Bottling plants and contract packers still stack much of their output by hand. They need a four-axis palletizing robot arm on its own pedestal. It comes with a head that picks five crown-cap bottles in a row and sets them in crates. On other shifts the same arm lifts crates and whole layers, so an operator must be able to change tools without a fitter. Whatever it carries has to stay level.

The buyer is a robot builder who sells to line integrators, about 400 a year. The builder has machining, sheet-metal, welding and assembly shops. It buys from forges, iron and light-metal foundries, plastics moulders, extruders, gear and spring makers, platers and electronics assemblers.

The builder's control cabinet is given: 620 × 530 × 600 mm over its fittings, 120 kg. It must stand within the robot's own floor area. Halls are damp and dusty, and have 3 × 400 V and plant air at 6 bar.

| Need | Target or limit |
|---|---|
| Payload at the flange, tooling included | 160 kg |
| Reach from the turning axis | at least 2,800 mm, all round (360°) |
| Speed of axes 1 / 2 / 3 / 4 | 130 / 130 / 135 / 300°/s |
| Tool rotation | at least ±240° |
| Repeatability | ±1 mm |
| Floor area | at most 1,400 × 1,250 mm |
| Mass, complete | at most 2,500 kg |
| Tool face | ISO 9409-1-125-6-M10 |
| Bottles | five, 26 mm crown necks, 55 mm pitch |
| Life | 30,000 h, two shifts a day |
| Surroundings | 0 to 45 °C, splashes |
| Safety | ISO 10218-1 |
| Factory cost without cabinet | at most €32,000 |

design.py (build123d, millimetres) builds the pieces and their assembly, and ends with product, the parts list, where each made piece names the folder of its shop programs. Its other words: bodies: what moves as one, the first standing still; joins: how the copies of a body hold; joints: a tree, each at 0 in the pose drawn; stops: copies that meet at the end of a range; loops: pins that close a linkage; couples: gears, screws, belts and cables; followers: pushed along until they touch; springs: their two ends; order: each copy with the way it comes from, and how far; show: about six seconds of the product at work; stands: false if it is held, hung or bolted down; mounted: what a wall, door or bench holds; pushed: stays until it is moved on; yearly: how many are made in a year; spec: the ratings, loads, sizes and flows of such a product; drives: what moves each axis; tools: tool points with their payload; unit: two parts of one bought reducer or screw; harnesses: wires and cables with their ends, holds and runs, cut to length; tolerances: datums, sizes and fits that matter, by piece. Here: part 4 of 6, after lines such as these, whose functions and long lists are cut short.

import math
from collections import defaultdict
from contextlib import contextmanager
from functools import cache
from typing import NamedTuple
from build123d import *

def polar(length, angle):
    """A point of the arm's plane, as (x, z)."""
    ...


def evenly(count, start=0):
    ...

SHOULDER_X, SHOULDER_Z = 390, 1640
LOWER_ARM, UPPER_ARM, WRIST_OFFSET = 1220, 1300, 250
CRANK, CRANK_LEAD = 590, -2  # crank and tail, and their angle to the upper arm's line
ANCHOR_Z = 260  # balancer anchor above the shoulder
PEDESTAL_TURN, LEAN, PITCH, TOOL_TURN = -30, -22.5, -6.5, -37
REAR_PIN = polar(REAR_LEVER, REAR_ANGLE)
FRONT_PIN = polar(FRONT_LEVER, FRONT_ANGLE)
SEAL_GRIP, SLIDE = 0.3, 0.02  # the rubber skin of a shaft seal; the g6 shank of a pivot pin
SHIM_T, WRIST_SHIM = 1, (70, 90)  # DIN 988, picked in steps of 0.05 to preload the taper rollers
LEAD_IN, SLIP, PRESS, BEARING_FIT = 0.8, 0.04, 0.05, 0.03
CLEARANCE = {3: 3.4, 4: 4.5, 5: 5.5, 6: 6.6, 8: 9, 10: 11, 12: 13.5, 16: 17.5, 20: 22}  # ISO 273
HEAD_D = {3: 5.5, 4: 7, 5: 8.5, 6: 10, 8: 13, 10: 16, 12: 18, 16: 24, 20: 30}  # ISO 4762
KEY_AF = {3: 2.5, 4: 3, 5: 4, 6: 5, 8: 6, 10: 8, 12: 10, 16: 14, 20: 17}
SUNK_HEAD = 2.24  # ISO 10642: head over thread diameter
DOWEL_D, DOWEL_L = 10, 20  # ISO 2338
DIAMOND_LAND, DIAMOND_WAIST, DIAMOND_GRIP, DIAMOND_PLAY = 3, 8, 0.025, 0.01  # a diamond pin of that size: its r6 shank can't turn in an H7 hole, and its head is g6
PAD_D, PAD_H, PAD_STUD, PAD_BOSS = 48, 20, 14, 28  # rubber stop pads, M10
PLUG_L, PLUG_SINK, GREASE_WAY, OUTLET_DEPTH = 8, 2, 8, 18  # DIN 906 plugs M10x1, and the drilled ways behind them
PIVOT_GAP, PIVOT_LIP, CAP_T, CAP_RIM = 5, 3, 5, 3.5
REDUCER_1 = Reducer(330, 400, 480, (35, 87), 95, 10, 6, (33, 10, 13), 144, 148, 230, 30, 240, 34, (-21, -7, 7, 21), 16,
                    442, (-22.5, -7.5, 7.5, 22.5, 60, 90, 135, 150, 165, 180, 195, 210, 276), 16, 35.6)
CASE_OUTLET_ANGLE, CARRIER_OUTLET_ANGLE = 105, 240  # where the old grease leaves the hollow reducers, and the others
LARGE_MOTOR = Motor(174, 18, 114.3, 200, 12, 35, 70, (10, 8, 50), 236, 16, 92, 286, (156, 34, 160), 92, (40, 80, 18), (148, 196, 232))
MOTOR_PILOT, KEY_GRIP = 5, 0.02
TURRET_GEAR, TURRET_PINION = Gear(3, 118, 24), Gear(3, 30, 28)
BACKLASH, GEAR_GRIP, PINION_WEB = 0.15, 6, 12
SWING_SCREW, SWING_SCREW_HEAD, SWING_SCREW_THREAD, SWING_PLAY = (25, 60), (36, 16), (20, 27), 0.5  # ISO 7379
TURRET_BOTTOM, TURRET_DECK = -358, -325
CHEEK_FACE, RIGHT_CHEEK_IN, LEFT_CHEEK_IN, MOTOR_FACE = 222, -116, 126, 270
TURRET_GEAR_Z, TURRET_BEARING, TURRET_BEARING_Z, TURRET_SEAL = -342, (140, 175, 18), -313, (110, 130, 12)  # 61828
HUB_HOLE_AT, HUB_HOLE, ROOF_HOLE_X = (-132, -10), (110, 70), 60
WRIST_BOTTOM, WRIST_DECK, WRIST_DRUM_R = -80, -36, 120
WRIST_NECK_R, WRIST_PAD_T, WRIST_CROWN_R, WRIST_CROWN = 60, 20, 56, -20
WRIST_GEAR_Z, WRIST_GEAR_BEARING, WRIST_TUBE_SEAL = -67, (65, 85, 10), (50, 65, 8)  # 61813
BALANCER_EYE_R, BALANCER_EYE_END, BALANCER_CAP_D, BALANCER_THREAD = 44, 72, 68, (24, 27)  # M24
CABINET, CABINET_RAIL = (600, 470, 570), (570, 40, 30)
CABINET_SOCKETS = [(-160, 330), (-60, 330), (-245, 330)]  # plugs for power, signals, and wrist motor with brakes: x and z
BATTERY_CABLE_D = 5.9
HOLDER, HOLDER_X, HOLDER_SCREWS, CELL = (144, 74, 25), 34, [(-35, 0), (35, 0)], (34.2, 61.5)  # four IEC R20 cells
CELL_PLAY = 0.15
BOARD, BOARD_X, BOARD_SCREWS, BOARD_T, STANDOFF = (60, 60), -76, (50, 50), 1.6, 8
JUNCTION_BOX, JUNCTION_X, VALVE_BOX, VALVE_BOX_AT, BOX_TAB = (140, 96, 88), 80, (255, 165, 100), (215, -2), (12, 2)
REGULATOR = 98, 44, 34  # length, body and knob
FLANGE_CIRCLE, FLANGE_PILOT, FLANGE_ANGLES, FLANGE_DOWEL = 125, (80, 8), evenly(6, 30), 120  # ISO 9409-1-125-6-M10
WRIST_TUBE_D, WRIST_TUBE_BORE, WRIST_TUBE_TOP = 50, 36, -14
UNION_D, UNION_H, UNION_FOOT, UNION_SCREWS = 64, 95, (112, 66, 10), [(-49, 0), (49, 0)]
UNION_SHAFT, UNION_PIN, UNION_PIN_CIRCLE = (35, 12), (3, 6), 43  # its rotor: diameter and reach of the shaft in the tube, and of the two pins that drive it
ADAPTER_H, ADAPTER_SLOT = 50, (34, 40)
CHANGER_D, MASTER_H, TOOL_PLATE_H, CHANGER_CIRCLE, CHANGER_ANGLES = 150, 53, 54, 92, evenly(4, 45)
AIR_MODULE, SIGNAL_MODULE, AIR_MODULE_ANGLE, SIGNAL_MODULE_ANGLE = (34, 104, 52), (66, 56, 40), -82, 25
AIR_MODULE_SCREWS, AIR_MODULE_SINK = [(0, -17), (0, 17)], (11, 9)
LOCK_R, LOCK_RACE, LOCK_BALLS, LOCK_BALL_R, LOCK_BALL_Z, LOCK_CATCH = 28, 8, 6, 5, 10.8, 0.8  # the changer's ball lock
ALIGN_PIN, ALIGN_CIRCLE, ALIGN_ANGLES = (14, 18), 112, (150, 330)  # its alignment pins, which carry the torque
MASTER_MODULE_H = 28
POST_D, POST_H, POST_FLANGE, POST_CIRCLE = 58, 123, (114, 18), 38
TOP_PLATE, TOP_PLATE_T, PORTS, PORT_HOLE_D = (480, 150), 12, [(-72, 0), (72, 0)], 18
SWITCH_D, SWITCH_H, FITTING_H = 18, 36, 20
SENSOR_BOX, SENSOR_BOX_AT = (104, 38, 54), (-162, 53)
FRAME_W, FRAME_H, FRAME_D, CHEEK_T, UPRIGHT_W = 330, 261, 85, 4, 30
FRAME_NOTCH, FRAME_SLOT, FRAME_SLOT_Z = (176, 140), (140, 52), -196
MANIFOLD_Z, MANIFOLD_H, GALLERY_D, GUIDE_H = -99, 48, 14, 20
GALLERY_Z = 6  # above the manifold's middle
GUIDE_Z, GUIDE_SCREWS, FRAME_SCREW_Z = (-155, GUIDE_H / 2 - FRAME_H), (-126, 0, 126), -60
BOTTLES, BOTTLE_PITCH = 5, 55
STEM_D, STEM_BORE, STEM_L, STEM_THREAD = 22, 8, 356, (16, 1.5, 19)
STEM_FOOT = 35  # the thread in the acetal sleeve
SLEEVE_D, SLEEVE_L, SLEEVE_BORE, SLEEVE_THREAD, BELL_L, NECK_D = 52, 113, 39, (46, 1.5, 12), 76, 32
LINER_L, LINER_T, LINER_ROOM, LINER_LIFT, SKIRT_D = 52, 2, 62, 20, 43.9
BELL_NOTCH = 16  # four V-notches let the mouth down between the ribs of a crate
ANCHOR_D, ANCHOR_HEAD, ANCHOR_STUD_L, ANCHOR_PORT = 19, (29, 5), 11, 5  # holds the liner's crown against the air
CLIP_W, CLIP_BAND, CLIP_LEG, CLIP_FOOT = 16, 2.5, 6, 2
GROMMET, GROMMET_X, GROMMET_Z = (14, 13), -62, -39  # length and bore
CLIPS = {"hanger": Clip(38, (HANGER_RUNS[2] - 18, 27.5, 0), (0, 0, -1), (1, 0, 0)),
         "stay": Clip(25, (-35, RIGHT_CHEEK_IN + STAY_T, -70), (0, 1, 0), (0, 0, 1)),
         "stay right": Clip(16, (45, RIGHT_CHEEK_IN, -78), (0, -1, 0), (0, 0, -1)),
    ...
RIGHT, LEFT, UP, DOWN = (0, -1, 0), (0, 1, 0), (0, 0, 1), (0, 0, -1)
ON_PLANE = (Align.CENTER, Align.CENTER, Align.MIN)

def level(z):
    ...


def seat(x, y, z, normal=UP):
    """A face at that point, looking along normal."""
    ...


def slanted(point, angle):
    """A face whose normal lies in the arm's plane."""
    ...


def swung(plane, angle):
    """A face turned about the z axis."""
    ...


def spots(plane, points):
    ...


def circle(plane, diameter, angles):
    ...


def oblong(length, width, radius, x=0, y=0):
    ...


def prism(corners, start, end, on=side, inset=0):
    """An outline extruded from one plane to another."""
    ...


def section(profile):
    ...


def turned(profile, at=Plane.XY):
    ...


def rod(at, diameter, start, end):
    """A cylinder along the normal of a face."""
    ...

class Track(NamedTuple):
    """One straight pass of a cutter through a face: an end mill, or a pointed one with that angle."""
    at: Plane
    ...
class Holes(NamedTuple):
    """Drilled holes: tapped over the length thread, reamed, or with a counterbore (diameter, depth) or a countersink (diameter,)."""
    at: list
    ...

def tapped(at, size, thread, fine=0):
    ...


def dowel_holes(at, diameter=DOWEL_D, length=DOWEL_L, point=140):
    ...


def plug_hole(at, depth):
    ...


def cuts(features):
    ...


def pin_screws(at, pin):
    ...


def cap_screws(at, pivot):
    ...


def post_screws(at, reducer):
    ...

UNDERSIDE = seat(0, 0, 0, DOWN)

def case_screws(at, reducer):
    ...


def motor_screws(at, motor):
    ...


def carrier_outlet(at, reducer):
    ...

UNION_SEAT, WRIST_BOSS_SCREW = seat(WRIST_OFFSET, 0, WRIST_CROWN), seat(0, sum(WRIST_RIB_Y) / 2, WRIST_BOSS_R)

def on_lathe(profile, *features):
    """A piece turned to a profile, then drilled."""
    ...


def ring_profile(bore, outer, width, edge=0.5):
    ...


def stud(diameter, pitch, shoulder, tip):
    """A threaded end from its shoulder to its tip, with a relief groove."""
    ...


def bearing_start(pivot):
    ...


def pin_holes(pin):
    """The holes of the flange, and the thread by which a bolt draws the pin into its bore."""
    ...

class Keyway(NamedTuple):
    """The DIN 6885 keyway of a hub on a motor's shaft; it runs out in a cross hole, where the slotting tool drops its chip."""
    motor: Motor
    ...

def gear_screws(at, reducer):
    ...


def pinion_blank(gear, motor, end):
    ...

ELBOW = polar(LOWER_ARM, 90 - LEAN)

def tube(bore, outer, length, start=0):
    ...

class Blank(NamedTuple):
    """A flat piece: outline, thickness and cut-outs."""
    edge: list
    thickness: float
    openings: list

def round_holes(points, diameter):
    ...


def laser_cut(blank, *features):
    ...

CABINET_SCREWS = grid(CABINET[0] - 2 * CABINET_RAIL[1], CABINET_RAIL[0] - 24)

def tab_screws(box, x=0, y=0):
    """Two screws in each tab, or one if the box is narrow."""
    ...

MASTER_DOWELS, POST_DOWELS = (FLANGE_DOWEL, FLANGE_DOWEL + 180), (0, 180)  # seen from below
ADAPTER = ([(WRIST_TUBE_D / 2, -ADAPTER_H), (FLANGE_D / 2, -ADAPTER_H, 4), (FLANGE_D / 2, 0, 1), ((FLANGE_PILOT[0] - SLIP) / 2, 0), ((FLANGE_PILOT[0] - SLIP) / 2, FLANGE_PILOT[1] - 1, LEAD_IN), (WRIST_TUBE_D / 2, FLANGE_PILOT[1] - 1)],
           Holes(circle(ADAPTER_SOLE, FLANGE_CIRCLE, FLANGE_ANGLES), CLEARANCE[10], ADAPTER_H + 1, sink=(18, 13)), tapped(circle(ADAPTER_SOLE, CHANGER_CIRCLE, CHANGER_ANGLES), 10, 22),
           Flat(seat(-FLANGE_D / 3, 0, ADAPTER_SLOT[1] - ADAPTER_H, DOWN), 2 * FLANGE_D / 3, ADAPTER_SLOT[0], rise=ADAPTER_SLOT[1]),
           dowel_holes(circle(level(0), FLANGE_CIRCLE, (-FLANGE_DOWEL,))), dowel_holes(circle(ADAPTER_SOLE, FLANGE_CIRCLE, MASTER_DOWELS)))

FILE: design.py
GRIPPER_POST = ([(0, -POST_H), (POST_D / 2, -POST_H, 1), (POST_D / 2, -POST_FLANGE[1]), (POST_FLANGE[0] / 2, -POST_FLANGE[1], 1), (POST_FLANGE[0] / 2, 0, 1), (20 - SLIP, 0), (20 - SLIP, 4, LEAD_IN), (0, 4)],
                Holes(circle(level(0), CHANGER_CIRCLE, CHANGER_ANGLES), CLEARANCE[10], POST_FLANGE[1] + 1), tapped(circle(seat(0, 0, -POST_H, DOWN), POST_CIRCLE, CHANGER_ANGLES), 8, 22),
                dowel_holes(circle(level(0), CHANGER_CIRCLE, POST_DOWELS)), dowel_holes(circle(seat(0, 0, -POST_H, DOWN), POST_CIRCLE, POST_DOWELS)))
UPRIGHT_X, BAR_L = (FRAME_W - UPRIGHT_W) / 2, FRAME_W - 2 * UPRIGHT_W
UPRIGHT_SCREWS = [(0, -24), (0, 24)]
FRAME_SCREWS = [(way * UPRIGHT_X, FRAME_SCREW_Z) for way in (-1, 1)] + [(x, z) for z in GUIDE_Z for x in GUIDE_SCREWS]
STEMS = [(BOTTLE_PITCH * (k - (BOTTLES - 1) / 2), 0) for k in range(BOTTLES)]
TOP_PLATE_SCREWS = [(x, y) for x in (-UPRIGHT_X, UPRIGHT_X) for _, y in UPRIGHT_SCREWS]
TOP_PLATE_BLANK = Blank(oblong(*TOP_PLATE, 6), TOP_PLATE_T, [*round_holes(TOP_PLATE_SCREWS + [polar(POST_CIRCLE / 2, a) for a in CHANGER_ANGLES], CLEARANCE[8]), *round_holes(PORTS, PORT_HOLE_D)])
TOP_PLATE_DOWELS = Holes(circle(level(TOP_PLATE_T), POST_CIRCLE, POST_DOWELS), DOWEL_D, TOP_PLATE_T + 2, reamed=True)
TOP_PLATE_THREADS = Holes(spots(level(TOP_PLATE_T), tab_screws(SENSOR_BOX, *SENSOR_BOX_AT)), 4, TOP_PLATE_T + 1, 8)
FRAME_BLANK = Blank([(-FRAME_W / 2, -FRAME_H, 3), (FRAME_W / 2, -FRAME_H, 3), (FRAME_W / 2, 0, 3), (FRAME_NOTCH[0] / 2, 0, 3), (FRAME_NOTCH[0] / 2, -FRAME_NOTCH[1], 8),
                     (-FRAME_NOTCH[0] / 2, -FRAME_NOTCH[1], 8), (-FRAME_NOTCH[0] / 2, 0, 3), (-FRAME_W / 2, 0, 3)], CHEEK_T,
                    [oblong(*FRAME_SLOT, 24, 0, FRAME_SLOT_Z), *round_holes(FRAME_SCREWS, CLEARANCE[5])])


def cheek_holes(points):
    return [tapped([seat(x, way[1] * FRAME_D / 2, z, way) for x, z in points], 5, 14) for way in (RIGHT, LEFT)]


UPRIGHT_CUTS = [tapped(spots(level(FRAME_H / 2), UPRIGHT_SCREWS), 8, 22), *cheek_holes([(0, FRAME_SCREW_Z + FRAME_H / 2)]),
                Holes([seat(UPRIGHT_W / 2, y, MANIFOLD_Z + FRAME_H / 2, (1, 0, 0)) for _, y in UPRIGHT_SCREWS], CLEARANCE[6], UPRIGHT_W + 1, sink=(11, 7))]
GUIDE_BAR_CUTS = [Holes(spots(level(GUIDE_H / 2), STEMS), STEM_D + 0.5, GUIDE_H + 1), *cheek_holes([(x, 0) for x in GUIDE_SCREWS])]
MANIFOLD_ENDS = [seat(way * BAR_L / 2, 0, 0, (way, 0, 0)) for way in (1, -1)]
MANIFOLD_CUTS = [*(cut for at in MANIFOLD_ENDS for cut in (Holes([at.shift_origin(at.origin + (0, 0, GALLERY_Z))], GALLERY_D + 2, BAR_L / 2 - 4, 14), tapped(spots(at, [(y, 0) for _, y in UPRIGHT_SCREWS]), 6, 15))),
                 Holes(spots(seat(0, 0, -MANIFOLD_H / 2, DOWN), STEMS), STEM_THREAD[0], MANIFOLD_H / 2 + GALLERY_Z + 1, STEM_THREAD[2] + 2.5, fine=STEM_THREAD[1]), Holes(spots(level(MANIFOLD_H / 2), PORTS), 10, 21 - GALLERY_Z, 10, fine=1)]
STEM_STUDS = [(*STEM_THREAD[:2], -STEM_L, -STEM_L - STEM_FOOT), (*STEM_THREAD[:2], 0, STEM_THREAD[2])]
STEM = [(STEM_BORE / 2, -STEM_L - STEM_FOOT), *stud(*STEM_STUDS[0])[::-1], (STEM_D / 2, -STEM_L, 0.5), (STEM_D / 2, 0, 0.5), *stud(*STEM_STUDS[1]), (STEM_BORE / 2, STEM_THREAD[2])]
BELL_STEP, BELL_THREAD = LINER_LIFT - BELL_L, -SLEEVE_THREAD[2] - 4
SLEEVE_END = BELL_STEP + 0.8 * LINER_T - SLEEVE_L  # the skirt clamps the liner's flange on the bell's step
SLEEVE_STUD = (*SLEEVE_THREAD[:2], -SLEEVE_L, -SLEEVE_L - SLEEVE_THREAD[2])
SLEEVE = ([(0, SLEEVE_END + LINER_ROOM), (SLEEVE_BORE / 2, SLEEVE_END + LINER_ROOM), (SLEEVE_BORE / 2, SLEEVE_END), (SKIRT_D / 2, SLEEVE_END, 0.3), (SKIRT_D / 2, SLEEVE_STUD[3]),
           (SLEEVE_THREAD[0] / 2, SLEEVE_STUD[3] + 1), *stud(*SLEEVE_STUD)[2::-1], (SLEEVE_D / 2, -SLEEVE_L, 0.8), (SLEEVE_D / 2, -16), (STEM_D / 2 + 2, 0), (0, 0)],
          Holes([level(0)], STEM_THREAD[0], -SLEEVE_END - LINER_ROOM - ANCHOR_STUD_L, STEM_FOOT + 3, fine=STEM_THREAD[1]),
          tapped([seat(0, 0, SLEEVE_END + LINER_ROOM, DOWN)], STEM_THREAD[0], ANCHOR_STUD_L + 3, STEM_THREAD[1]))
CENTRING_BELL = ([(SLEEVE_D / 2 - 3, -BELL_L), (SLEEVE_D / 2, -BELL_L, 1), (SLEEVE_D / 2, 0, 0.8), (SLEEVE_THREAD[0] / 2, 0), (SLEEVE_THREAD[0] / 2, BELL_THREAD), (SKIRT_D / 2 + 0.25, BELL_THREAD),
                  (SKIRT_D / 2 + 0.25, BELL_STEP), (NECK_D / 2 + 1, BELL_STEP), (NECK_D / 2 + 1, BELL_STEP - 3)],
                 *(Track(seat(0, 0, -BELL_L, DOWN), polar(-0.75 * SLEEVE_D, angle), polar(0.75 * SLEEVE_D, angle), 20, BELL_NOTCH, 60) for angle in (0, 90)))
LINER_Z = SLEEVE_END + 0.1 * LINER_T
LINER_CROWN, ANCHOR_STUD = LINER_Z + LINER_L - LINER_T - SLEEVE_END - LINER_ROOM, (*STEM_THREAD[:2], 0, ANCHOR_STUD_L)
ANCHOR_FACE = seat(0, 0, LINER_CROWN - ANCHOR_HEAD[1], DOWN)
LINER_ANCHOR = ([(0, LINER_CROWN - ANCHOR_HEAD[1]), (ANCHOR_HEAD[0] / 2, LINER_CROWN - ANCHOR_HEAD[1], 1.5), (ANCHOR_HEAD[0] / 2, LINER_CROWN, 1.5), (ANCHOR_D / 2, LINER_CROWN), (ANCHOR_D / 2, 0), *stud(*ANCHOR_STUD), (0, ANCHOR_STUD_L)],
                Holes([level(ANCHOR_STUD_L)], ANCHOR_PORT + 1, ANCHOR_STUD_L + 8, point=118), Holes([slanted((ANCHOR_D / 2, 0, -ANCHOR_PORT), 0)], ANCHOR_PORT, ANCHOR_D + 1), Holes(circle(ANCHOR_FACE, 14, (90, 270)), 3, 4))


def make_changer_adapter():
    return on_lathe(*ADAPTER)


def make_gripper_post():
    return on_lathe(*GRIPPER_POST)


def make_gripper_plate():
    return laser_cut(TOP_PLATE_BLANK, TOP_PLATE_DOWELS, TOP_PLATE_THREADS)


def make_frame_plate():
    return laser_cut(FRAME_BLANK)


def milled_bar(size, features):
    with BuildPart() as bar:
        Box(*size)
        add(cuts(features), mode=Mode.SUBTRACT)
    return bar.part


UPRIGHT, GUIDE_BAR, MANIFOLD = (UPRIGHT_W, FRAME_D, FRAME_H), (BAR_L, FRAME_D, GUIDE_H), (BAR_L, FRAME_D - 15, MANIFOLD_H)


def make_frame_upright():
    return milled_bar(UPRIGHT, UPRIGHT_CUTS)


def make_guide_bar():
    return milled_bar(GUIDE_BAR, GUIDE_BAR_CUTS)


def make_manifold():
    return milled_bar(MANIFOLD, MANIFOLD_CUTS)


def make_stem():
    return on_lathe(STEM)


def make_sleeve():
    return on_lathe(*SLEEVE)


def make_liner_anchor():
    return on_lathe(*LINER_ANCHOR)


def make_centring_bell():
    return on_lathe(*CENTRING_BELL)


# ================================================================ bought parts
def thread(diameter, pitch, start, end, male=True, at=Plane.XY):
    return {"male": male, "d": diameter, "pitch": pitch, "from": list(at.offset(start).origin), "to": list(at.offset(end).origin)}


def tapped_threads(*groups):
    return [thread(holes.d, holes.pitch, 0, -holes.thread, False, at) for holes in groups for at in holes.at]


def cap_screw(size, length):
    with BuildPart() as screw:
        revolve(section([(0, -length), (size / 2, -length, 0.4), (size / 2, 0), (HEAD_D[size] / 2, 0), (HEAD_D[size] / 2, size, size / 10), (0, size)]), Axis.Z)
        with BuildSketch(level(size)):
            RegularPolygon(KEY_AF[size] / 2, 6, major_radius=False)
        extrude(amount=-0.55 * size, mode=Mode.SUBTRACT)
    return screw.part


def sunk_screw(size, length):
    head = SUNK_HEAD * size / 2
    with BuildPart() as screw:
        revolve(section([(0, -length), (size / 2, -length, 0.4), (size / 2, size / 2 - head), (head, 0), (0, 0)]), Axis.Z)
        with BuildSketch():
            RegularPolygon(KEY_AF[size - 1] / 2, 6, major_radius=False)
        extrude(amount=-0.44 * size, mode=Mode.SUBTRACT)
    return screw.part


def hexagon_part(profile, flats, start, end):
    """A turned fitting with a hexagon."""
    bore = min(point[0] for point in profile)
    with BuildPart() as fitting:
        revolve(section(profile), Axis.Z)
        with BuildSketch(level(start)):
            RegularPolygon(flats / 2, 6, major_radius=False)
            if bore:
                Circle(bore, mode=Mode.SUBTRACT)
        extrude(amount=end - start)
    return fitting.part


def make_grease_nipple():
    with BuildPart() as nipple:
        revolve(section([(0, -5.5), (5, -5.5, 0.6), (5, 0), (3, 0), (3, 3), (2.45, 4.4), (2.45, 5.8), (3.25, 6.8), (3.25, 7.9), (1.6, 10.5), (1, 10.5), (1, 10), (0, 10)]), Axis.Z)
        with BuildSketch():
            RegularPolygon(5.5, 6, major_radius=False, rotation=30)
        extrude(amount=3)
        with Locations((0, 0, 9.6)):
            Sphere(0.9)
        add(rod(level(0), 2.5, -5.5, 3), mode=Mode.SUBTRACT)
    return nipple.part


def make_pressure_switch():
    return hexagon_part([(0, -7), (5, -7, 0.5), (5, 0), (SWITCH_D / 2, 0), (SWITCH_D / 2, SWITCH_H - 8, 1), (5, SWITCH_H - 8), (5, SWITCH_H), (0, SWITCH_H)], SWITCH_D + 1, 0, 8)


def make_grommet():
    with BuildPart() as grommet:
        with BuildSketch(Plane.YZ.offset(GROMMET_X)):
            with Locations((0, ADAPTER_SLOT[1] / 2 - ADAPTER_H)):
                Rectangle(*ADAPTER_SLOT)
            with Locations((0, GROMMET_Z)):
                Circle(GROMMET[1] / 2, mode=Mode.SUBTRACT)
        extrude(amount=GROMMET[0] / 2, both=True)
    return grommet.part


def make_air_fitting():
    return hexagon_part([(2.5, -7), (5, -7, 0.5), (5, 0), (6.5, 0), (6.5, FITTING_H, 1), (2.5, FITTING_H)], 14, 0, 12)


def make_cable_gland():
    return hexagon_part([(BATTERY_CABLE_D / 2, -8), (6, -8, 0.5), (6, 0), (7.4, 0), (7.4, 20, 2), (BATTERY_CABLE_D / 2, 20)], 15, 0, 14)


def make_rod_nut():
    return hexagon_part(ring_profile(BALANCER_THREAD[0], 35, 21.5, 0.5), 36, 1.5, 20)


def make_standoff():
    with BuildPart() as standoff:
        add(hexagon_part([(0, -6), (1.5, -6, 0.3), (1.5, 1), (0, 1)], 5.5, 0, STANDOFF))
        add(rod(level(STANDOFF), 3, -6, 0), mode=Mode.SUBTRACT)
    return standoff.part


def make_gallery_plug():
    with BuildPart() as plug:
        revolve(section([(0, -12), (8, -12, 1), (8, 0, 0.5), (0, 0)]), Axis.Z)
        with BuildSketch():
            RegularPolygon(4, 6, major_radius=False)
        extrude(amount=-6, mode=Mode.SUBTRACT)
    return plug.part


def shim(bore, outer):
    return tube(bore + 0.2, outer - 0.2, SHIM_T)


def socket_part(profile, flats, depth):
    """A turned part with a hexagon socket in its top."""
    with BuildPart() as part:
        revolve(section(profile), Axis.Z)
        with BuildSketch(level(profile[-1][1])):
            RegularPolygon(flats / 2, 6, major_radius=False)
        extrude(amount=-depth, mode=Mode.SUBTRACT)
    return part.part


def make_vent_plug():
    return socket_part([(0, -PLUG_L), (5, -PLUG_L, 0.6), (5, 0, 0.4), (0, 0)], 5, 4)


def make_shoulder_screw():
    (d, length), (head_d, head), (size, threaded) = SWING_SCREW, SWING_SCREW_HEAD, SWING_SCREW_THREAD
    return socket_part([(0, -threaded), (size / 2, -threaded, 1), (size / 2, 0), ((d - SLIP) / 2, 0), ((d - SLIP) / 2, length), (head_d / 2, length), (head_d / 2, length + head, 1), (0, length + head)], 12, 10)


def set_screw(size, length):
    with BuildPart() as screw:
        revolve(section([(0, -length), (size / 2, -length, 0.6), (size / 2, 0), (0, 0)]), Axis.Z)
        with BuildSketch():
            RegularPolygon(size / 4, 6, major_radius=False)
        extrude(amount=-0.6 * size, mode=Mode.SUBTRACT)
    return screw.part


def dowel(diameter, length):
    return on_lathe([(0, 0), (diameter / 2, 0, diameter / 10), (diameter / 2, length, diameter / 10), (0, length)])


def make_diamond_pin():
    """Its head is relieved along x and bears on two lands."""
    shank, head, half = (DOWEL_D + DIAMOND_GRIP) / 2, (DOWEL_D - DIAMOND_PLAY) / 2, DOWEL_L / 2
    land = math.sqrt(head ** 2 - (DIAMOND_LAND / 2) ** 2)
    with BuildPart() as pin:
        revolve(section([(0, 0), (shank, 0, 1), (shank, half), (head, half), (head, DOWEL_L, 1), (0, DOWEL_L)]), Axis.Z)
        with BuildSketch(level(half)):
            Polygon((DIAMOND_LAND / 2, land), (DIAMOND_WAIST / 2, 0), (DIAMOND_LAND / 2, -land), (DOWEL_D, -land), (DOWEL_D, land), align=None)
            mirror(about=Plane.YZ)
        extrude(amount=half, mode=Mode.SUBTRACT)
    return pin.part

def stop_pad(height):
    return on_lathe([(0, -PAD_STUD), (5, -PAD_STUD, 0.6), (5, 0), (PAD_D / 2, 0), (PAD_D / 2, height, 3), (0, height)])


def make_liner():
    r = NECK_D / 2
    return on_lathe([(r, -LINER_T), (SKIRT_D / 2, -LINER_T), (SKIRT_D / 2, 0), (r + LINER_T, 0), (r + LINER_T, LINER_L, 3),
                     (ANCHOR_D / 2 - 0.2, LINER_L), (ANCHOR_D / 2 - 0.2, LINER_L - LINER_T), (r, LINER_L - LINER_T, 2)])


def locknut(pivot):
    with BuildPart() as nut:
        revolve(section([(pivot.bore / 2, 0), (pivot.nut_d / 2, 0, 2.5), (pivot.nut_d / 2, pivot.nut_w), (pivot.bore / 2, pivot.nut_w)]), Axis.Z)
        with PolarLocations(pivot.nut_d / 2, 4):
            Box(4, 5, pivot.nut_w, align=ON_PLANE, mode=Mode.SUBTRACT)
    return nut.part


def lip_seal(shaft, outer, width):
    r, case = shaft / 2, (outer + SEAL_GRIP) / 2
    return on_lathe([(r + 1.5, 0), (case, 0, 0.5), (case, width, 0.5), (case - 1.5, width), (case - 1.5, 2), (r + 3, 2), (r + 3, width - 0.5), (r + 1.5, width - 0.5), (r - 0.2, 0.7 * width)])


def o_ring(bore, cord=3):
    with BuildPart() as ring:
        Torus((bore + cord) / 2, cord / 2)
    return ring.part


def taper_bearing(size):
    """Cup, and cone with its rollers and cage; the cup's back lies at z = 0."""
    cup, lean, flare, race = (math.tan(math.radians(a)) for a in (size.cup_angle, size.roller_angle, size.cup_angle - size.roller_angle, 2 * size.roller_angle - size.cup_angle))
    front, low, high = (size.width - share * size.cone_w for share in (1, 0.87, 0.19))
    small, large = ((z - size.apex) * race + 0.05 for z in (low, high))
    roller, cage, rib = 0.68 * size.cone_w, (size.bore + size.outer) / 4 + 0.2 * size.roller_d, 0.12 * size.roller_d
    with BuildPart() as outer:
        revolve(section([(0.04 - size.apex * cup, 0), (size.outer / 2, 0), (size.outer / 2, size.cup_w), (0.04 + (size.cup_w - size.apex) * cup, size.cup_w)]), Axis.Z)
        fillet(outer.edges().filter_by(GeomType.CIRCLE).group_by(Axis.Z)[0].sort_by(SortBy.RADIUS)[-1], 1.5)
    with BuildPart() as inner:
        revolve(section([(cage + rise * size.cone_w * lean - inset, (low + high) / 2 + rise * size.cone_w) for rise, inset in ((-0.41, rib), (-0.41, 0), (0.41, 0), (0.41, rib))]), Axis.Z)
        with Locations([Rot(0, 0, angle) * Pos(0, 0, size.apex) * Rot(0, size.roller_angle, 0) * Pos(0, 0, size.reach) for angle in evenly(size.rollers)]):
            Cone((size.reach - roller / 2) * flare, (size.reach + roller / 2) * flare, roller)
        revolve(section([(size.bore / 2, front), (small + rib, front), (small + rib, low), (small, low), (large, high), (large + 0.35 * size.roller_d, high),
                         (large + 0.35 * size.roller_d, size.width), (size.bore / 2, size.width)]), Axis.Z)
        fillet(inner.edges().filter_by(GeomType.CIRCLE).group_by(Axis.Z)[-1].sort_by(SortBy.RADIUS)[0], size.corner)
    return outer.part, inner.part


def bearing_pair(pivot):
    """Two taper rollers back to back with their spacers: the cups, and the cones."""
    r, wall, width = pivot.bore / 2, (pivot.outer - pivot.bore) / 2, pivot.width
    low, high, row = r + 0.58 * wall, r + 0.8 * wall, 0.28 * width
    cone = [(r + 0.35 * wall, 0), (r + 0.35 * wall, row / 8), (high - (high - low) / 8 - 0.03, row / 8), (low - 0.03, row), (r + 0.3 * wall, row)]
    mouth, near, far = high - (high - low) * pivot.stand_back / row, pivot.stand_back, width - pivot.stand_back
    return (on_lathe([(mouth, near), (pivot.outer / 2, near, 0.3), (pivot.outer / 2, far, 0.3), (mouth, far), (low, width - row), (low, row)]),
            on_lathe([(r, 0, 1), *cone, *[(x, width - z) for x, z in cone[::-1]], (r, width, 1)]))


def barrel_bearing(size):
    """Outer ring, and inner ring with its rollers and seals."""
    race, rings = size.outer / 2 - 0.12 * (size.outer - size.bore), []
    edge = race - size.crown + math.sqrt(size.crown ** 2 - size.width ** 2 / 4)
    for back, play, inset in ((size.outer / 2, 0, 0), (size.bore / 2, 0.02, 1)):
        with BuildPart() as ring:
            with BuildSketch(Plane.XZ) as half:
                with BuildLine():
                    Polyline((edge - play, 0), (back, 0), (back, size.width), (edge - play, size.width))
                    ThreePointArc((edge - play, 0), (race - play, size.width / 2), (edge - play, size.width))
                make_face()
                chamfer(half.vertices().filter_by(lambda corner: abs(corner.X - back) < 1e-6), 1)
            revolve(axis=Axis.Z)
            if inset:
                add([tube(size.collar + 2, size.outer, inset, z) for z in (0, size.width - inset)], mode=Mode.SUBTRACT)
        rings.append(ring.part)
    return rings


def ball_bearing(bore, outer, width):
    """Outer ring, and inner ring with its balls."""
    track, ball = (bore + outer) / 4, 0.15 * (outer - bore)
    with BuildPart() as ring:
        revolve(section(ring_profile(2 * track + 1.2 * ball, outer, width, 0.6)), Axis.Z)
        with Locations((0, 0, width / 2)):
            Torus(track, ball + 0.03, mode=Mode.SUBTRACT)
    with BuildPart() as inner:
        revolve(section(ring_profile(bore, 2 * track - 1.2 * ball, width, 0.6)), Axis.Z)
        with Locations((0, 0, width / 2)), PolarLocations(track, round(min(1.8 * track / ball, 20)), 5):
            Sphere(ball)
    return ring.part, inner.part


def p_clip(bundle):
    """A lined P-clip; the bundle runs along x, the screw stands at the origin."""
    r = bundle / 2 + CLIP_BAND
    with BuildPart() as clip:
        with BuildSketch(Plane.YZ):
            with Locations((r + CLIP_LEG, r)):
                Circle(r)
            with Locations(((r + CLIP_LEG - 8) / 2, CLIP_FOOT / 2)):
                Rectangle(r + CLIP_LEG + 8, CLIP_FOOT)
            with Locations((r + CLIP_LEG, r)):
                Circle(bundle / 2, mode=Mode.SUBTRACT)
        extrude(amount=CLIP_W / 2, both=True)
        Cylinder(3.2, 6, mode=Mode.SUBTRACT)
    return clip.part


# ---------------------------------------------------------------- servo motors
def motor_sockets(motor):
    """The mouths of the power, brake and encoder sockets."""
    return seat(0, -motor.square / 2 - 16, motor.body - 26, RIGHT), seat(0, -motor.square / 2 - 10, motor.flange + 36, RIGHT), seat(0, -motor.cap_d / 2 - 28, motor.length - 16, RIGHT)


def bearing_heights(motor):
    return 6, motor.brake[1] - motor.bearing[2] - 4


def motor_housing(motor):
    flats, (bore, outer, width), (front, rear) = motor.square / 2 - 1, motor.bearing, bearing_heights(motor)
    with BuildPart() as housing:
        with BuildSketch():
            RectangleRounded(motor.square, motor.square, 12)
            with PolarLocations(motor.circle / 2, 4, 45):
                Circle(CLEARANCE[motor.screw] / 2, mode=Mode.SUBTRACT)
        extrude(amount=motor.flange)
        for start, end, step in ((motor.flange, motor.stator[1] + 8, 0), (motor.stator[1] + 8, motor.stator[2], 1.5), (motor.stator[2], motor.body, 0)):
            with BuildSketch(level(start)) as octagon:
                RegularPolygon(flats - step, 8, major_radius=False, rotation=22.5)
                fillet(octagon.vertices(), 8)
            extrude(amount=end - start)
        add(rod(level(0), motor.pilot - SLIP, -MOTOR_PILOT, 0))
        for at, size in zip(motor_sockets(motor), (34, 20)):
            add([rod(at, size, -20, 0), prism(oblong(size + 6, size + 6, 3), -20, -7, at.offset)])
        add(turned([(0, -MOTOR_PILOT), (bore / 2 + 0.05, -MOTOR_PILOT), (bore / 2 + 0.05, front), (outer / 2, front), (outer / 2, front + width), (motor.stator[0] / 2, front + width), (motor.stator[0] / 2, rear), (outer / 2, rear),
                    (outer / 2, rear + width), (bore / 2 + 4, rear + width), (bore / 2 + 4, motor.brake[1]), (motor.brake[0] / 2, motor.brake[1]), (motor.brake[0] / 2, motor.body), (0, motor.body)]), mode=Mode.SUBTRACT)
        add(tube(motor.pilot + 3, motor.pilot + 11, 2.4), mode=Mode.SUBTRACT)
    return housing.part


def motor_stator(motor):
    (outer, start, end), gap = motor.stator, motor.rotor_d / 2 + 1
    heads = [(gap + 3, 0), (gap + 3, 7, 2), (outer / 2 - 8, 7, 2), (outer / 2 - 8, 0)]
    return on_lathe([(gap, start), *[(r, start - z, *c) for r, z, *c in heads], (outer / 2, start), (outer / 2, end), *[(r, end + z, *c) for r, z, *c in heads[::-1]], (gap, end)])


def shaft_key(motor, grip=0):
    """The key, or with grip its slot in the shaft (P9)."""
    width, height, length = motor.key
    with BuildPart() as key:
        with BuildSketch():
            SlotOverall(length - grip, width - grip)
        extrude(amount=height)
        if not grip:
            chamfer(key.faces().filter_by(Axis.Z).edges(), 0.5 if width > 8 else 0.3)
    return key.part


def key_seat(motor):
    return Plane((motor.shaft_d / 2 + 3 - motor.key[1], 0, 4 - motor.shaft + motor.key[2] / 2), x_dir=UP, z_dir=(1, 0, 0))


def shaft_end_hole(motor):
    return tapped([seat(0, 0, -motor.shaft, DOWN)], motor.key[0], 22)


def motor_rotor(motor):
    (_, start, end), journal_r, (front, rear) = motor.stator, motor.bearing[0] / 2, bearing_heights(motor)
    shaft, front = (motor.shaft_d - SLIP / 2) / 2, front + motor.bearing[2]
    with BuildPart() as rotor:
        revolve(section([(0, -motor.shaft), (shaft, -motor.shaft, 1), (shaft, -MOTOR_PILOT), (journal_r, -MOTOR_PILOT), (journal_r, front), (journal_r + 4, front), (journal_r + 4, start), (motor.rotor_d / 2, start),
                         (motor.rotor_d / 2, end), (journal_r + 4, end), (journal_r + 4, rear), (journal_r, rear), (journal_r, motor.brake[1] + 12), (7, motor.brake[1] + 12), (7, motor.length - 12), (0, motor.length - 12)]), Axis.Z)
        add([key_seat(motor) * shaft_key(motor, KEY_GRIP), *shaft_end_hole(motor).solids()], mode=Mode.SUBTRACT)
    return rotor.part


def motor_bearing(motor):
    return on_lathe(ring_profile(motor.bearing[0] + 0.06, *motor.bearing[1:]))


def motor_brake(motor):
    """Coil body and armature, which close round the friction disc."""
    (outer, start, end), bore = motor.brake, motor.bearing[0] / 2 + 6
    return on_lathe([(bore, start), (outer / 2, start), (outer / 2, end), (bore, end), (bore, start + 9.1), (outer / 2 - 8, start + 9.1), (outer / 2 - 8, start + 3.9), (bore, start + 3.9)])


def brake_disc(motor):
    return tube(motor.bearing[0], motor.brake[0] - 20, 5, motor.brake[1] + 4)


def encoder(motor):
    return on_lathe([(7.05, motor.brake[2]), (motor.cap_d / 2 - 8, motor.brake[2]), (motor.cap_d / 2 - 8, motor.length - 6, 2), (0, motor.length - 6), (0, motor.length - 10), (7.05, motor.length - 10)])


def encoder_cap(motor):
    socket = motor_sockets(motor)[2]
    with BuildPart() as cap:
        for flats, height, edge in ((motor.square / 2 - 1 if motor.cover > 8 else motor.cap_d / 2 + 4, motor.cover, 2), (motor.cap_d / 2, motor.length - motor.body, 5)):
            with BuildSketch(level(motor.body)) as octagon:
                RegularPolygon(flats, 8, major_radius=False, rotation=22.5)
                fillet(octagon.vertices(), 10)
            extrude(amount=height)
            fillet(cap.edges().group_by(Axis.Z)[-1], edge)
        add(prism(oblong(58, 28, 4), -40, 0, socket.offset))
        add(rod(level(motor.body), motor.cap_d - 12, 0, motor.length - motor.body - 4), mode=Mode.SUBTRACT)
        add([rod(at, 7, -2, 1) for at in circle(level(motor.length), motor.cap_d - 22, evenly(4, 45))], mode=Mode.SUBTRACT)
    return cap.part


# ---------------------------------------------------------------- cycloidal reducers; lobes, pins and teeth are not drawn
def reducer_layers(reducer):
    """Heights of the spur gears, the two discs and the hold flange."""
    flange, gears, disc = reducer.layers
    return flange + 2, flange + gears + 4, flange + gears + disc + 5, flange + gears + 2 * disc + 7


def main_bearing_size(reducer):
    return round(0.9 * reducer.carrier_d), reducer.carrier_d + 2, reducer.layers[0] - main_bearing_start(reducer)


def main_bearing_start(reducer):
    return reducer.nose + reducer.seal_w + 1


def output_seal(reducer):
    bore, outer, _ = main_bearing_size(reducer)
    return lip_seal(bore + 6, outer, reducer.seal_w)


def main_bearing(reducer):
    bore, outer, width = main_bearing_size(reducer)
    return on_lathe(ring_profile(bore, outer - 0.06, width))


def hollow(reducer):
    return reducer.sun_d > 60


def post_holes(reducer):
    """Hollow reducers are tapped from the output face; screws pass through the others."""
    if hollow(reducer):
        return tapped(post_screws(UNDERSIDE, reducer), reducer.post_screw, 1.75 * reducer.post_screw + 1)
    return Holes(post_screws(level(reducer.length - 2), reducer), CLEARANCE[16], reducer.length, sink=(25, 16))


def post_outline(reducer, post, grow=0):
    r, half = reducer.post_circle / 2, reducer.post_w / 2 + grow
    with BuildSketch() as sketch:
        SlotArc(Edge.make_three_point_arc(*(polar(r, post + angle) for angle in (reducer.post_angles[0], 0, reducer.post_angles[-1]))), 2 * half)
    return sketch.face()


def reducer_carrier(reducer):
    hold, journal_d, shoulder = reducer_layers(reducer)[3], main_bearing_size(reducer)[0], main_bearing_start(reducer)
    with BuildPart() as carrier:
        revolve(section([(reducer.centre_d / 2, 0), ((reducer.carrier_d - SLIP) / 2, 0, 1), ((reducer.carrier_d - SLIP) / 2, reducer.nose - 0.5), (journal_d / 2 + 3, reducer.nose - 0.5), (journal_d / 2 + 3, shoulder),
                         (journal_d / 2, shoulder), (journal_d / 2, reducer.layers[0]), (reducer.centre_d / 2, reducer.layers[0])]), Axis.Z)
        extrude([post_outline(reducer, post) for post in evenly(3, 60)], hold, dir=UP)
        add(tube(reducer.centre_d, journal_d, reducer.length - 2 - hold, hold))
        add([rod(at, reducer.shaft_d, reducer.layers[0] - 8, reducer.length) for at in circle(level(0), reducer.shaft_circle, evenly(3))], mode=Mode.SUBTRACT)
        add(cuts([post_holes(reducer), *([] if reducer is REDUCER_1 else [dowel_holes(circle(UNDERSIDE, reducer.post_circle, (0,)))])]), mode=Mode.SUBTRACT)
        if not hollow(reducer):
            add(rod(*carrier_outlet(level(0), reducer), GREASE_WAY, 0, reducer.layers[0]), mode=Mode.SUBTRACT)
    return carrier.part


def case_holes(reducer):
    at = case_screws(level(reducer.flange[1]), reducer)
    return tapped(at, reducer.case_screw, 30) if reducer is REDUCER_1 else Holes(at, CLEARANCE[reducer.case_screw], reducer.flange[1] - reducer.flange[0])


def case_outlet(reducer):
    """The drain of a hollow reducer, under its discs."""
    return swung(slanted((reducer.flange_d / 2, 0, reducer_layers(reducer)[1] - 3), 0), CASE_OUTLET_ANGLE)


def case_drain(reducer):
    return [plug_hole(case_outlet(reducer), (reducer.flange_d - reducer.carrier_d) / 2)] if hollow(reducer) else []


def reducer_case(reducer):
    (start, end), bore = reducer.flange, main_bearing_size(reducer)[1]
    with BuildPart() as case:
        revolve(section(ring_profile(bore, reducer.body_d - SLIP, reducer.length - reducer.nose, 1)).moved(Pos(0, 0, reducer.nose)), Axis.Z)
        revolve(section(ring_profile(bore + 4, reducer.flange_d, end - start, 1.5)).moved(Pos(0, 0, start)), Axis.Z)
        add([*cuts([case_holes(reducer), *case_drain(reducer)]), tube(reducer.body_d + 3, reducer.body_d + 11, -2.4, end)], mode=Mode.SUBTRACT)
    return case.part


def cycloid_disc(reducer):
    with BuildPart() as disc:
        with BuildSketch():
            Circle(reducer.carrier_d / 2 + 0.5)
            Circle(reducer.centre_d / 2, mode=Mode.SUBTRACT)
            with PolarLocations(reducer.shaft_circle / 2, 3):
                Circle(reducer.shaft_d / 2 + 4, mode=Mode.SUBTRACT)
            add([post_outline(reducer, post, 2) for post in evenly(3, 60)], mode=Mode.SUBTRACT)
        extrude(amount=reducer.layers[2])
    return disc.part


def eccentric_shaft(reducer):
    (gears, discs, _, hold), r = reducer_layers(reducer), reducer.shaft_d / 2
    wheel = (reducer.shaft_circle - reducer.sun_d) / 2 - 0.5
    return on_lathe([(0, gears - 10), (r, gears - 10), (r, gears), (wheel, gears), (wheel, discs - 2), (r + 4, discs - 2), (r + 4, hold - 1), (r, hold - 1), (r, reducer.length - 4), (0, reducer.length - 4)])


def gear_seat(reducer):
    """Where a hollow reducer's centre gear lies."""
    return (TURRET_GEAR_Z - TURRET_BOTTOM if reducer is REDUCER_1 else WRIST_GEAR_Z - WRIST_BOTTOM) + reducer.flange[1]


def sleeve_holes(reducer):
    depth = gear_seat(reducer) - reducer.length - 1
    return Holes(gear_screws(level(gear_seat(reducer)), reducer), 6, depth + 1, depth)


def input_sleeve(reducer, bore, bearing, shoulder):
    sun, flange, top = reducer.sun_d / 2, reducer.length + 1, gear_seat(reducer)
    return on_lathe([(bore / 2, reducer_layers(reducer)[0]), (sun, reducer_layers(reducer)[0]), (sun, flange), (sun + 29, flange), (sun + 29, top), (sun + 4 - SLIP / 2, top), (sun + 4 - SLIP / 2, shoulder, 0.5),
                     (bearing[0] / 2, shoulder), (bearing[0] / 2, shoulder + bearing[2], 1), (bore / 2, shoulder + bearing[2])], sleeve_holes(reducer))


def input_tip(reducer):
    """The end of an input gear, from its motor's flange."""
    return reducer_layers(reducer)[0] - reducer.flange[1] - MOTOR_FACE + CHEEK_FACE


def input_gear(reducer):
    tip, motor = input_tip(reducer), LARGE_MOTOR
    with BuildPart() as gear:
        revolve(section([(9, tip), (reducer.sun_d / 2, tip, 1), (reducer.sun_d / 2, -motor.shaft - 14), (28, -motor.shaft - 6), *pinion_blank(TURRET_PINION, motor, tip)[4:]]), Axis.Z)
        add(Keyway(motor).solids(), mode=Mode.SUBTRACT)
    return gear.part


# ---------------------------------------------------------------- cabinets, battery holder and tool changer
CABINET_PLUGS = [seat(x, -CABINET[1] / 2 - 24, z, RIGHT) for x, z in CABINET_SOCKETS]


def make_controller():
    (length, width, height), (rail, rail_w, rail_h) = CABINET, CABINET_RAIL
    door = seat(0, width / 2, rail_h + height / 2, LEFT)
    with BuildPart() as cabinet:
        with Locations((0, 0, rail_h)):
            Box(length, width, height, align=ON_PLANE)
        fillet(cabinet.edges(), 5)
        with GridLocations(length - 2 * rail_w, 0, 2, 1):
            Box(rail_w, width - 20, rail_h, align=ON_PLANE)
            Box(rail_w, rail, 5, align=ON_PLANE)
        with Locations(CABINET_SCREWS):
            Cylinder(CLEARANCE[10] / 2, 12, mode=Mode.SUBTRACT)
        add([prism(oblong(length - 24, height - 24, 6), 0, 14, door.offset), rod(spots(door, [(220, -200)])[0], 60, 0, 34), prism(oblong(200, 110, 6, -160, -190), 0, 20, door.offset)])
        for way in (1, -1):
            flank = seat(way * length / 2, 0, rail_h + height / 2, (way, 0, 0))
            add(prism(oblong(width - 60, height - 70, 6), 0, 6, flank.offset))
            add([prism(oblong(110, 12, 5, -120, z), 2, 7, flank.offset) for z in range(-200, 201, 40)], mode=Mode.SUBTRACT)
        add([prism(oblong(50, 84, 5), -26, 0, at.offset) for at in CABINET_PLUGS])
    return cabinet.part


JUNCTION_PORTS = [seat(ROOF_HOLE_X - JUNCTION_X - 14, 0, -6, DOWN), seat(ROOF_HOLE_X - JUNCTION_X + 14, 0, -6, DOWN),
                  seat(10, 20, JUNCTION_BOX[2] + 6), seat(JUNCTION_BOX[0] / 2 + 6, -20, 55, (1, 0, 0)), seat(40, -JUNCTION_BOX[1] / 2 - 6, 62, RIGHT)]
VALVE_PORTS = [seat(-VALVE_BOX[0] / 2 - 6, 62, 62, (-1, 0, 0)), seat(-VALVE_BOX[0] / 2 - 6, 22, 62, (-1, 0, 0)), *(seat(VALVE_BOX[0] / 2 + 6, y, 52, (1, 0, 0)) for y in (-44, -18))]
SENSOR_PORTS = [seat(-30, -SENSOR_BOX[1] / 2 - 6, 30, RIGHT), seat(30, SENSOR_BOX[1] / 2 + 6, 30, LEFT)]
REGULATOR_THREAD = tapped([JUNCTION_PORTS[3]], 12, 10, 1.5)


def enclosure(size, ports, *threads):
    """A box with a lid, two fixing tabs and its sockets."""
    (length, width, height), (tab, tab_t) = size, BOX_TAB
    with BuildPart() as box:
        with BuildSketch():
            RectangleRounded(length, width, 4)
        extrude(amount=height)
        with BuildSketch(level(height - 12)):
            RectangleRounded(length + 4, width + 4, 5)
        extrude(amount=12)
        with BuildSketch():
            RectangleRounded(length + 2 * tab, max(width - 30, 20), 3)
            with Locations(tab_screws(size)):
                Circle(CLEARANCE[4] / 2, mode=Mode.SUBTRACT)
        extrude(amount=tab_t)
        add([rod(at, 18, -8, 0) for at in ports])
        if threads:
            add(cuts(threads), mode=Mode.SUBTRACT)
    return box.part


def make_air_regulator():
    """Nipple, shut-off valve and regulator in a row along the air's way, with the knob on top."""
    (length, body, knob), size = REGULATOR, REGULATOR_THREAD.d
    with BuildPart() as regulator:
        add(hexagon_part([(0, -9), (size / 2, -9, 0.6), (size / 2, 0), (7, 0), (7, length, 1), (0, length)], 17, 0, 6))
        add([prism(oblong(28, 50, 5, 0, 8), 8, 34, level), prism(oblong(body, body + 10, 8, 0, 5), length - body - 14, length - 8, level)])
        add(turned([(0, 0), (knob / 2, 0), (knob / 2, 20, 4), (0, 20)], seat(0, body / 2 + 10, length - body / 2 - 11, LEFT)))
    return regulator.part


CELL_PLACES = [seat((k - 1.5) * (CELL[0] + 1), (-1) ** k * CELL[1] / 2, CELL[0] / 2 + 3, (RIGHT, LEFT)[k % 2]) for k in range(4)]


def make_cell():
    return on_lathe([(0, 0), (CELL[0] / 2, 0, 1), (CELL[0] / 2, CELL[1] - 1.5, 1), (4.5, CELL[1] - 1.5), (4.5, CELL[1]), (0, CELL[1])])


def make_battery_holder():
    with BuildPart() as holder:
        Box(*HOLDER, align=ON_PLANE)
        add([Pos(0, 0, CELL_PLAY / 2) * rod(at, CELL[0] + CELL_PLAY, 0, CELL[1]) for at in CELL_PLACES], mode=Mode.SUBTRACT)
        with Locations(level(HOLDER[2])), Locations(HOLDER_SCREWS):
            CounterBoreHole(CLEARANCE[3] / 2, 4, HOLDER[2] - 3)
    return holder.part


UNION_PORTS = [seat(-10, UNION_D / 2 + 9, z, (-1, 0, 0)) for z in (20, 38)]  # elbows for grip air and lock air
UNION_SOCKET = seat(0, UNION_D / 2 + 6, UNION_H - 20, LEFT)
UNION_OUTLETS = circle(seat(0, 0, -UNION_SHAFT[1], DOWN), 16, (60, 300, 180))


def make_union_stator():
    with BuildPart() as stator:
        with BuildSketch():
            RectangleRounded(*UNION_FOOT[:2], 24)
            with Locations(UNION_SCREWS):
                Circle(CLEARANCE[6] / 2, mode=Mode.SUBTRACT)
        extrude(amount=UNION_FOOT[2])
        Cylinder(UNION_D / 2, UNION_H, align=ON_PLANE)
        add([*(prism(oblong(24, 14, 5, -4), -17, 0, at.offset) for at in UNION_PORTS), rod(UNION_SOCKET, 16, -10, 0)])
        add([rod(level(0), WRIST_TUBE_D + 4, 0, WRIST_TUBE_TOP - WRIST_CROWN + 4), rod(level(0), UNION_SHAFT[0] + SLIP, 0, UNION_H - 6)], mode=Mode.SUBTRACT)
    return stator.part


def make_union_rotor():
    with BuildPart() as rotor:
        add([rod(level(0), UNION_SHAFT[0], -UNION_SHAFT[1], UNION_H + WRIST_CROWN - WRIST_TUBE_TOP - 7), rod(level(0), WRIST_TUBE_D, 0, 4 - SLIP)])
        add([rod(at, UNION_PIN[0], -UNION_PIN[1], 0) for at in circle(level(0), UNION_PIN_CIRCLE, (0, 180))])
    return rotor.part


TOOL_PLATE_HOLES = tapped(circle(seat(0, 0, -TOOL_PLATE_H, DOWN), CHANGER_CIRCLE, CHANGER_ANGLES), 10, 20)
MASTER_AIR_PORTS = [swung(seat(CHANGER_D / 2 + x, 20, MASTER_MODULE_H + 9 - MASTER_H, RIGHT), AIR_MODULE_ANGLE) for x in (26, 10)]
MASTER_SOCKET = swung(seat(CHANGER_D / 2 + SIGNAL_MODULE[0] + 30, -20, SIGNAL_MODULE[2] / 2 - MASTER_H, RIGHT), SIGNAL_MODULE_ANGLE)
AIR_MODULE_SEAT = swung(seat(CHANGER_D / 2, 0, -AIR_MODULE[2] / 2, (1, 0, 0)), AIR_MODULE_ANGLE)
AIR_MODULE_HOLES = tapped(spots(AIR_MODULE_SEAT, AIR_MODULE_SCREWS), 6, 13)
AIR_OUTLET = swung(seat(CHANGER_D / 2 + 15, -38, -AIR_MODULE[2] - 6, DOWN), AIR_MODULE_ANGLE)
SIGNAL_OUTLET = swung(seat(CHANGER_D / 2 + SIGNAL_MODULE[0] + 30, 0, -SIGNAL_MODULE[2] / 2 - 17, DOWN), SIGNAL_MODULE_ANGLE)


def signal_module(z):
    """One of the two blocks whose spring contacts meet on the coupling face, with its connector."""
    length, width, height = SIGNAL_MODULE
    at = swung(slanted((CHANGER_D / 2, 0, z), 0), SIGNAL_MODULE_ANGLE)
    return [prism(oblong(width, height, 4), -8, length - 8, at.offset), rod(at, 34, 0, length + 42)]


def make_changer_master():
    air = swung(slanted((CHANGER_D / 2, 0, MASTER_MODULE_H / 2 - MASTER_H), 0), AIR_MODULE_ANGLE)
    pin = [(0, -1), ((ALIGN_PIN[0] - SLIP) / 2, -1), ((ALIGN_PIN[0] - SLIP) / 2, ALIGN_PIN[1], 3), (0, ALIGN_PIN[1])]
    with BuildPart() as master:
        revolve(section([(0, -MASTER_H - 20), (LOCK_R, -MASTER_H - 20, 4), (LOCK_R, -MASTER_H), (CHANGER_D / 2, -MASTER_H, 2), (CHANGER_D / 2, 0, 2), (0, 0)]), Axis.Z)
        with Locations(level(-MASTER_H - LOCK_BALL_Z)), PolarLocations(LOCK_R + LOCK_CATCH - LOCK_BALL_R, LOCK_BALLS, 30):
            Sphere(LOCK_BALL_R, rotation=(0, 0, 180))
        add([turned(pin, at) for at in circle(seat(0, 0, -MASTER_H, DOWN), ALIGN_CIRCLE, [-angle for angle in ALIGN_ANGLES])])
        add([prism(oblong(AIR_MODULE[1], MASTER_MODULE_H, 4), -4, AIR_MODULE[0], air.offset), *(prism(oblong(14, 18, 3, 0, -2), -20, 0, at.offset) for at in MASTER_AIR_PORTS)])
        add([*signal_module(SIGNAL_MODULE[2] / 2 - MASTER_H), rod(MASTER_SOCKET, 16, -12, 0)])
        add(dowel_holes(circle(level(0), FLANGE_CIRCLE, [-angle for angle in MASTER_DOWELS])).solids(), mode=Mode.SUBTRACT)
        add(Holes(circle(seat(0, 0, -MASTER_H, DOWN), CHANGER_CIRCLE, CHANGER_ANGLES), CLEARANCE[10], MASTER_H, sink=(18, 11)).solids(), mode=Mode.SUBTRACT)
    return master.part


def make_changer_tool_plate():
    with BuildPart() as plate:
        revolve(section([(0, 5 - TOOL_PLATE_H), (20, 5 - TOOL_PLATE_H), (20, -TOOL_PLATE_H), (CHANGER_D / 2, -TOOL_PLATE_H, 2), (CHANGER_D / 2, 0, 2), (LOCK_R, 0, 1), (LOCK_R, -LOCK_RACE), (LOCK_R + 1, -LOCK_RACE), (LOCK_R + 1, -21), (0, -21)]), Axis.Z)
        add(signal_module(-SIGNAL_MODULE[2] / 2))
        add(cuts([TOOL_PLATE_HOLES, AIR_MODULE_HOLES, Holes(circle(level(0), ALIGN_CIRCLE, ALIGN_ANGLES), ALIGN_PIN[0], ALIGN_PIN[1] + 2),
                  dowel_holes(circle(seat(0, 0, -TOOL_PLATE_H, DOWN), CHANGER_CIRCLE, POST_DOWELS))]), mode=Mode.SUBTRACT)
    return plate.part


def make_air_module():
    (depth, width, height), face = AIR_MODULE, AIR_MODULE_SEAT
    with BuildPart() as module:
        add(prism(oblong(width, height, 4), 0, depth, face.offset))
        add([rod(AIR_OUTLET, 14, -8, 0), *(rod(at, 14, 0, depth + 5) for at in spots(face, [(-36, 0), (-12, 0), (12, 0), (36, 0)]))])
        add(Holes([at.offset(depth) for at in AIR_MODULE_HOLES.at], CLEARANCE[6], depth, sink=AIR_MODULE_SINK).solids(), mode=Mode.SUBTRACT)
    return module.part


# ================================================================ where everything goes, in the order of assembly
PLACES, BODIES, JOINS, ORDER, HOLDS = defaultdict(list), defaultdict(list), [], [], {}
BENCHES = [ORDER]
FLIP = Rot(180, 0, 0)


def arm_frame(origin, angle=0):
    return Pos(origin[0], 0, origin[1]) * Rot(0, -angle, 0)


def plus(*points):
    return tuple(map(sum, zip(*points)))


def lift(height):
    return Pos(0, 0, height)


def on(frame, plane, height=0):
    """The place of a face of a link, height above it."""
    return frame * plane.offset(height).location


def spot(frame, *point):
    return [round(v, 2) for v in (frame * Pos(*point)).position]


def heading(frame, way):
    return [round(v, 6) for v in (Rot(*frame.orientation) * Pos(Vector(way).normalized())).position]


def outward(place):
    return heading(place, UP)


def note(piece, body, *places):
    """Enters copies of a piece and gives their names."""
    names = [f"{piece}-{len(PLACES[piece]) + k + 1}" for k in range(len(places))]
    PLACES[piece] += places
    BODIES[body] += names
    return names


def step(names, way=None, travel=0):
    BENCHES[-1].append({"put": names, **({"from": list(way), "travel": travel} if travel else {})})


def fit(piece, body, place, travel=0, way=None, press=None):
    """One step: the piece comes in along its own z axis unless another way is given."""
    names = note(piece, body, place)
    step(names, way or outward(place), travel)
    if press:
        JOINS.append([names[0], press, "press"])
    return names[0]


def fit_all(piece, body, frame, planes, height, travel):
    places = [on(frame, plane, height) for plane in planes]
    names = note(piece, body, *places)
    step(names, outward(places[0]), travel)
    return names


def screws(size, length, body, frame, planes, grip=0, kind="Screw"):
    return fit_all(f"{kind} M{size}x{length}", body, frame, planes, grip, length + size + 10)


def grease_nipple(body, frame, plane):
    fit("Grease nipple", body, on(frame, plane), 20)


def grease_outlet(body, frame, plane):
    """With this plug out, fresh grease from the motor's side drives the old through the reducer."""
    fit("Vent plug", body, on(frame, plane, -PLUG_SINK), 20)


def press_pins(piece, body, frame, planes, host):
    JOINS.extend([name, host, "press"] for name in fit_all(piece, body, frame, planes, -DOWEL_L / 2, 30))


def diamond_pins(body, frame, planes, host):
    """Each is relieved along its radius, towards the spigot or dowel that centres the joint, and so sets only the angle."""
    press_pins("Diamond pin", body, frame, [Plane(at.origin, x_dir=(at.origin.X, at.origin.Y, 0), z_dir=at.z_dir) for at in planes], host)


def pin_pairs(body, frame, planes, host):
    """A round dowel and a diamond pin in each two holes."""
    press_pins("Dowel", body, frame, planes[::2], host)
    diamond_pins(body, frame, planes[1::2], host)


def bearing(kind, place, way, travel, housing, shaft):
    """Both rings in one step; housing and shaft are (body, copy), with no copy where the ring slides."""
    names = note(f"{kind} outer ring", housing[0], place) + note(f"{kind} inner ring", shaft[0], place)
    step(names, way, travel)
    JOINS.extend([name, host[1], "press"] for name, host in zip(names, (housing, shaft)) if host[1])


def fit_clips(body, frame, *names, travel=40, path=()):
    """Cable clamps with their screws; path leads a clamp out of a hollow link."""
    for name in names:
        clip = CLIPS[name]
        place, radius = on(frame, clip.seat), clip.bore / 2 + CLIP_BAND
        HOLDS[name] = {"by": fit(f"Clip {clip.bore}", body, place, travel), "at": spot(place, 0, radius + CLIP_LEG, radius), "along": heading(frame, clip.along)}
        if path:
            BENCHES[-1][-1] = {"put": [HOLDS[name]["by"]], "path": [spot(Rot(*frame.orientation), *move) for move in path]}
        fit("Screw M6x8", body, place * lift(CLIP_FOOT), travel)


@contextmanager
def bench(name, way, travel):
    """Steps that are done aside; what they build then comes in as one."""
    BENCHES.append([])
    yield
    steps = BENCHES.pop()
    BENCHES[-1].append({"group": name, "steps": steps})
    step([f"@{name}"], way, travel)


def bolt_pin(piece, pin, body, place):
    """Gives the pin as (body, copy)."""
    name = fit(piece, body, place, 60)
    screws(*pin.screw, body, place, pin_screws(level(0), pin), -pin_holes(pin)[0].sink[1])
    return body, name


def close_pivot(kind, pivot, place, pin, eye):
    """Seal, bearings, locknut and cap of an eye that hangs on its pin; it is packed with grease for life."""
    start, mouth = bearing_start(pivot), bearing_start(pivot) + pivot.width + pivot.nut_w + 1
    fit(f"{kind} seal", eye[0], place * lift(PIVOT_GAP + PIVOT_LIP), mouth, press=eye[1])
    bearing(f"{kind} bearing", place * lift(start), outward(place), mouth - start + 3, eye, pin)
    fit(f"{kind} locknut", pin[0], place * lift(start + pivot.width), 20)
    fit(f"{kind} cap", eye[0], place * lift(mouth), 20, press=None if pivot.cap_circle else eye[1])
    if pivot.cap_circle:
        screws(4, 12, eye[0], place, cap_screws(level(mouth), pivot), CAP_T, "Sunk screw")


def mount_reducer(axis, reducer, case_at, carrier_at, case_body, carrier_body, way, input_body=None):
    """The O-ring shuts the gear room on the motor's side and the unit's lip seal on the other; the output face is bedded on flange sealant."""
    name, (_, first, second, hold) = f"Reducer {axis}", reducer_layers(reducer)
    with bench(f"reducer {axis}", way, reducer.length + 60):
        step(note(f"{name} case", case_body, case_at) + note(f"{name} carrier", carrier_body, carrier_at)
             + note(f"{name} seal", case_body, case_at * lift(reducer.nose))
             + note(f"{name} main bearing", carrier_body, carrier_at * lift(main_bearing_start(reducer)), carrier_at * lift(hold))
             + note(f"{name} cycloid disc", carrier_body, carrier_at * lift(first), carrier_at * lift(second))
             + note(f"{name} eccentric shaft", carrier_body, *(on(carrier_at, at) for at in circle(level(0), reducer.shaft_circle, evenly(3))))
             + (note(f"{name} input", input_body, case_at) if input_body else []))
        fit(f"{name} O ring", case_body, case_at * lift(reducer.flange[1] - 1.2), 130)
        JOINS.append([f"{name} seal-1", f"{name} case-1", "press"])
        if hollow(reducer):
            grease_outlet(case_body, case_at, case_outlet(reducer))


def mount_box(piece, body, place, size):
    fit(piece, body, place, 40)
    screws(4, 6, body, place, spots(level(BOX_TAB[1]), tab_screws(size)))


def mount_motor(axis, kind, motor, place, body, pinion):
    rotor, back = f"rotor {axis}", outward(place * FLIP)
    with bench(f"motor {axis}", outward(place), 170):
        step([name for part in ("housing", "stator", "brake", "encoder", "cap") for name in note(f"{kind} {part}", body, place)]
             + note(f"{kind} bearing", body, *(place * lift(z) for z in bearing_heights(motor)))
             + (shaft := note(f"{kind} rotor", rotor, place)) + note(f"{kind} brake disc", rotor, place))
        fit(f"{kind} O ring", body, place * lift(1.2), 100, back)
        fit(f"{kind} key", rotor, on(place, key_seat(motor)), 20, press=shaft[0])
        fit(pinion, rotor, place, 100, back)
        fit(f"Screw M{motor.key[0]}x30", rotor, place * lift(-motor.shaft - PINION_WEB) * FLIP, 110)
    screws(motor.screw, 35 if motor is LARGE_MOTOR else 30, body, place, motor_screws(level(motor.flange), motor))


SHOULDER = (SHOULDER_X, SHOULDER_Z)
ELBOW_AT = plus(SHOULDER, ELBOW)
WRIST_AT = plus(ELBOW_AT, polar(UPPER_ARM, PITCH))
CRANK_PIN = polar(CRANK, 180 + PITCH + CRANK_LEAD)
ANCHOR_AT = plus(SHOULDER, (0, ANCHOR_Z))
BALANCER_LEAN = math.degrees(math.atan2(ELBOW[0], ELBOW[1] - ANCHOR_Z))
PEDESTAL, TURRET = Rot(0, 0, PEDESTAL_TURN), lift(SHOULDER_Z)
LOWER, CRANK_FRAME, UPPER = arm_frame(SHOULDER, 90 - LEAN), arm_frame(SHOULDER, PITCH + CRANK_LEAD), arm_frame(ELBOW_AT, PITCH)
LINK, REAR, FRONT = arm_frame(plus(SHOULDER, CRANK_PIN), 90 - LEAN), arm_frame(plus(SHOULDER, REAR_PIN), 90 - LEAN), arm_frame(plus(ELBOW_AT, FRONT_PIN), PITCH)
BELL, WRIST = arm_frame(ELBOW_AT), arm_frame(WRIST_AT)

TOOL = WRIST * Pos(WRIST_OFFSET, 0, 0) * Rot(0, 0, TOOL_TURN)
UNION, UNION_ROTOR = on(WRIST, UNION_SEAT), TOOL * lift(WRIST_TUBE_TOP)
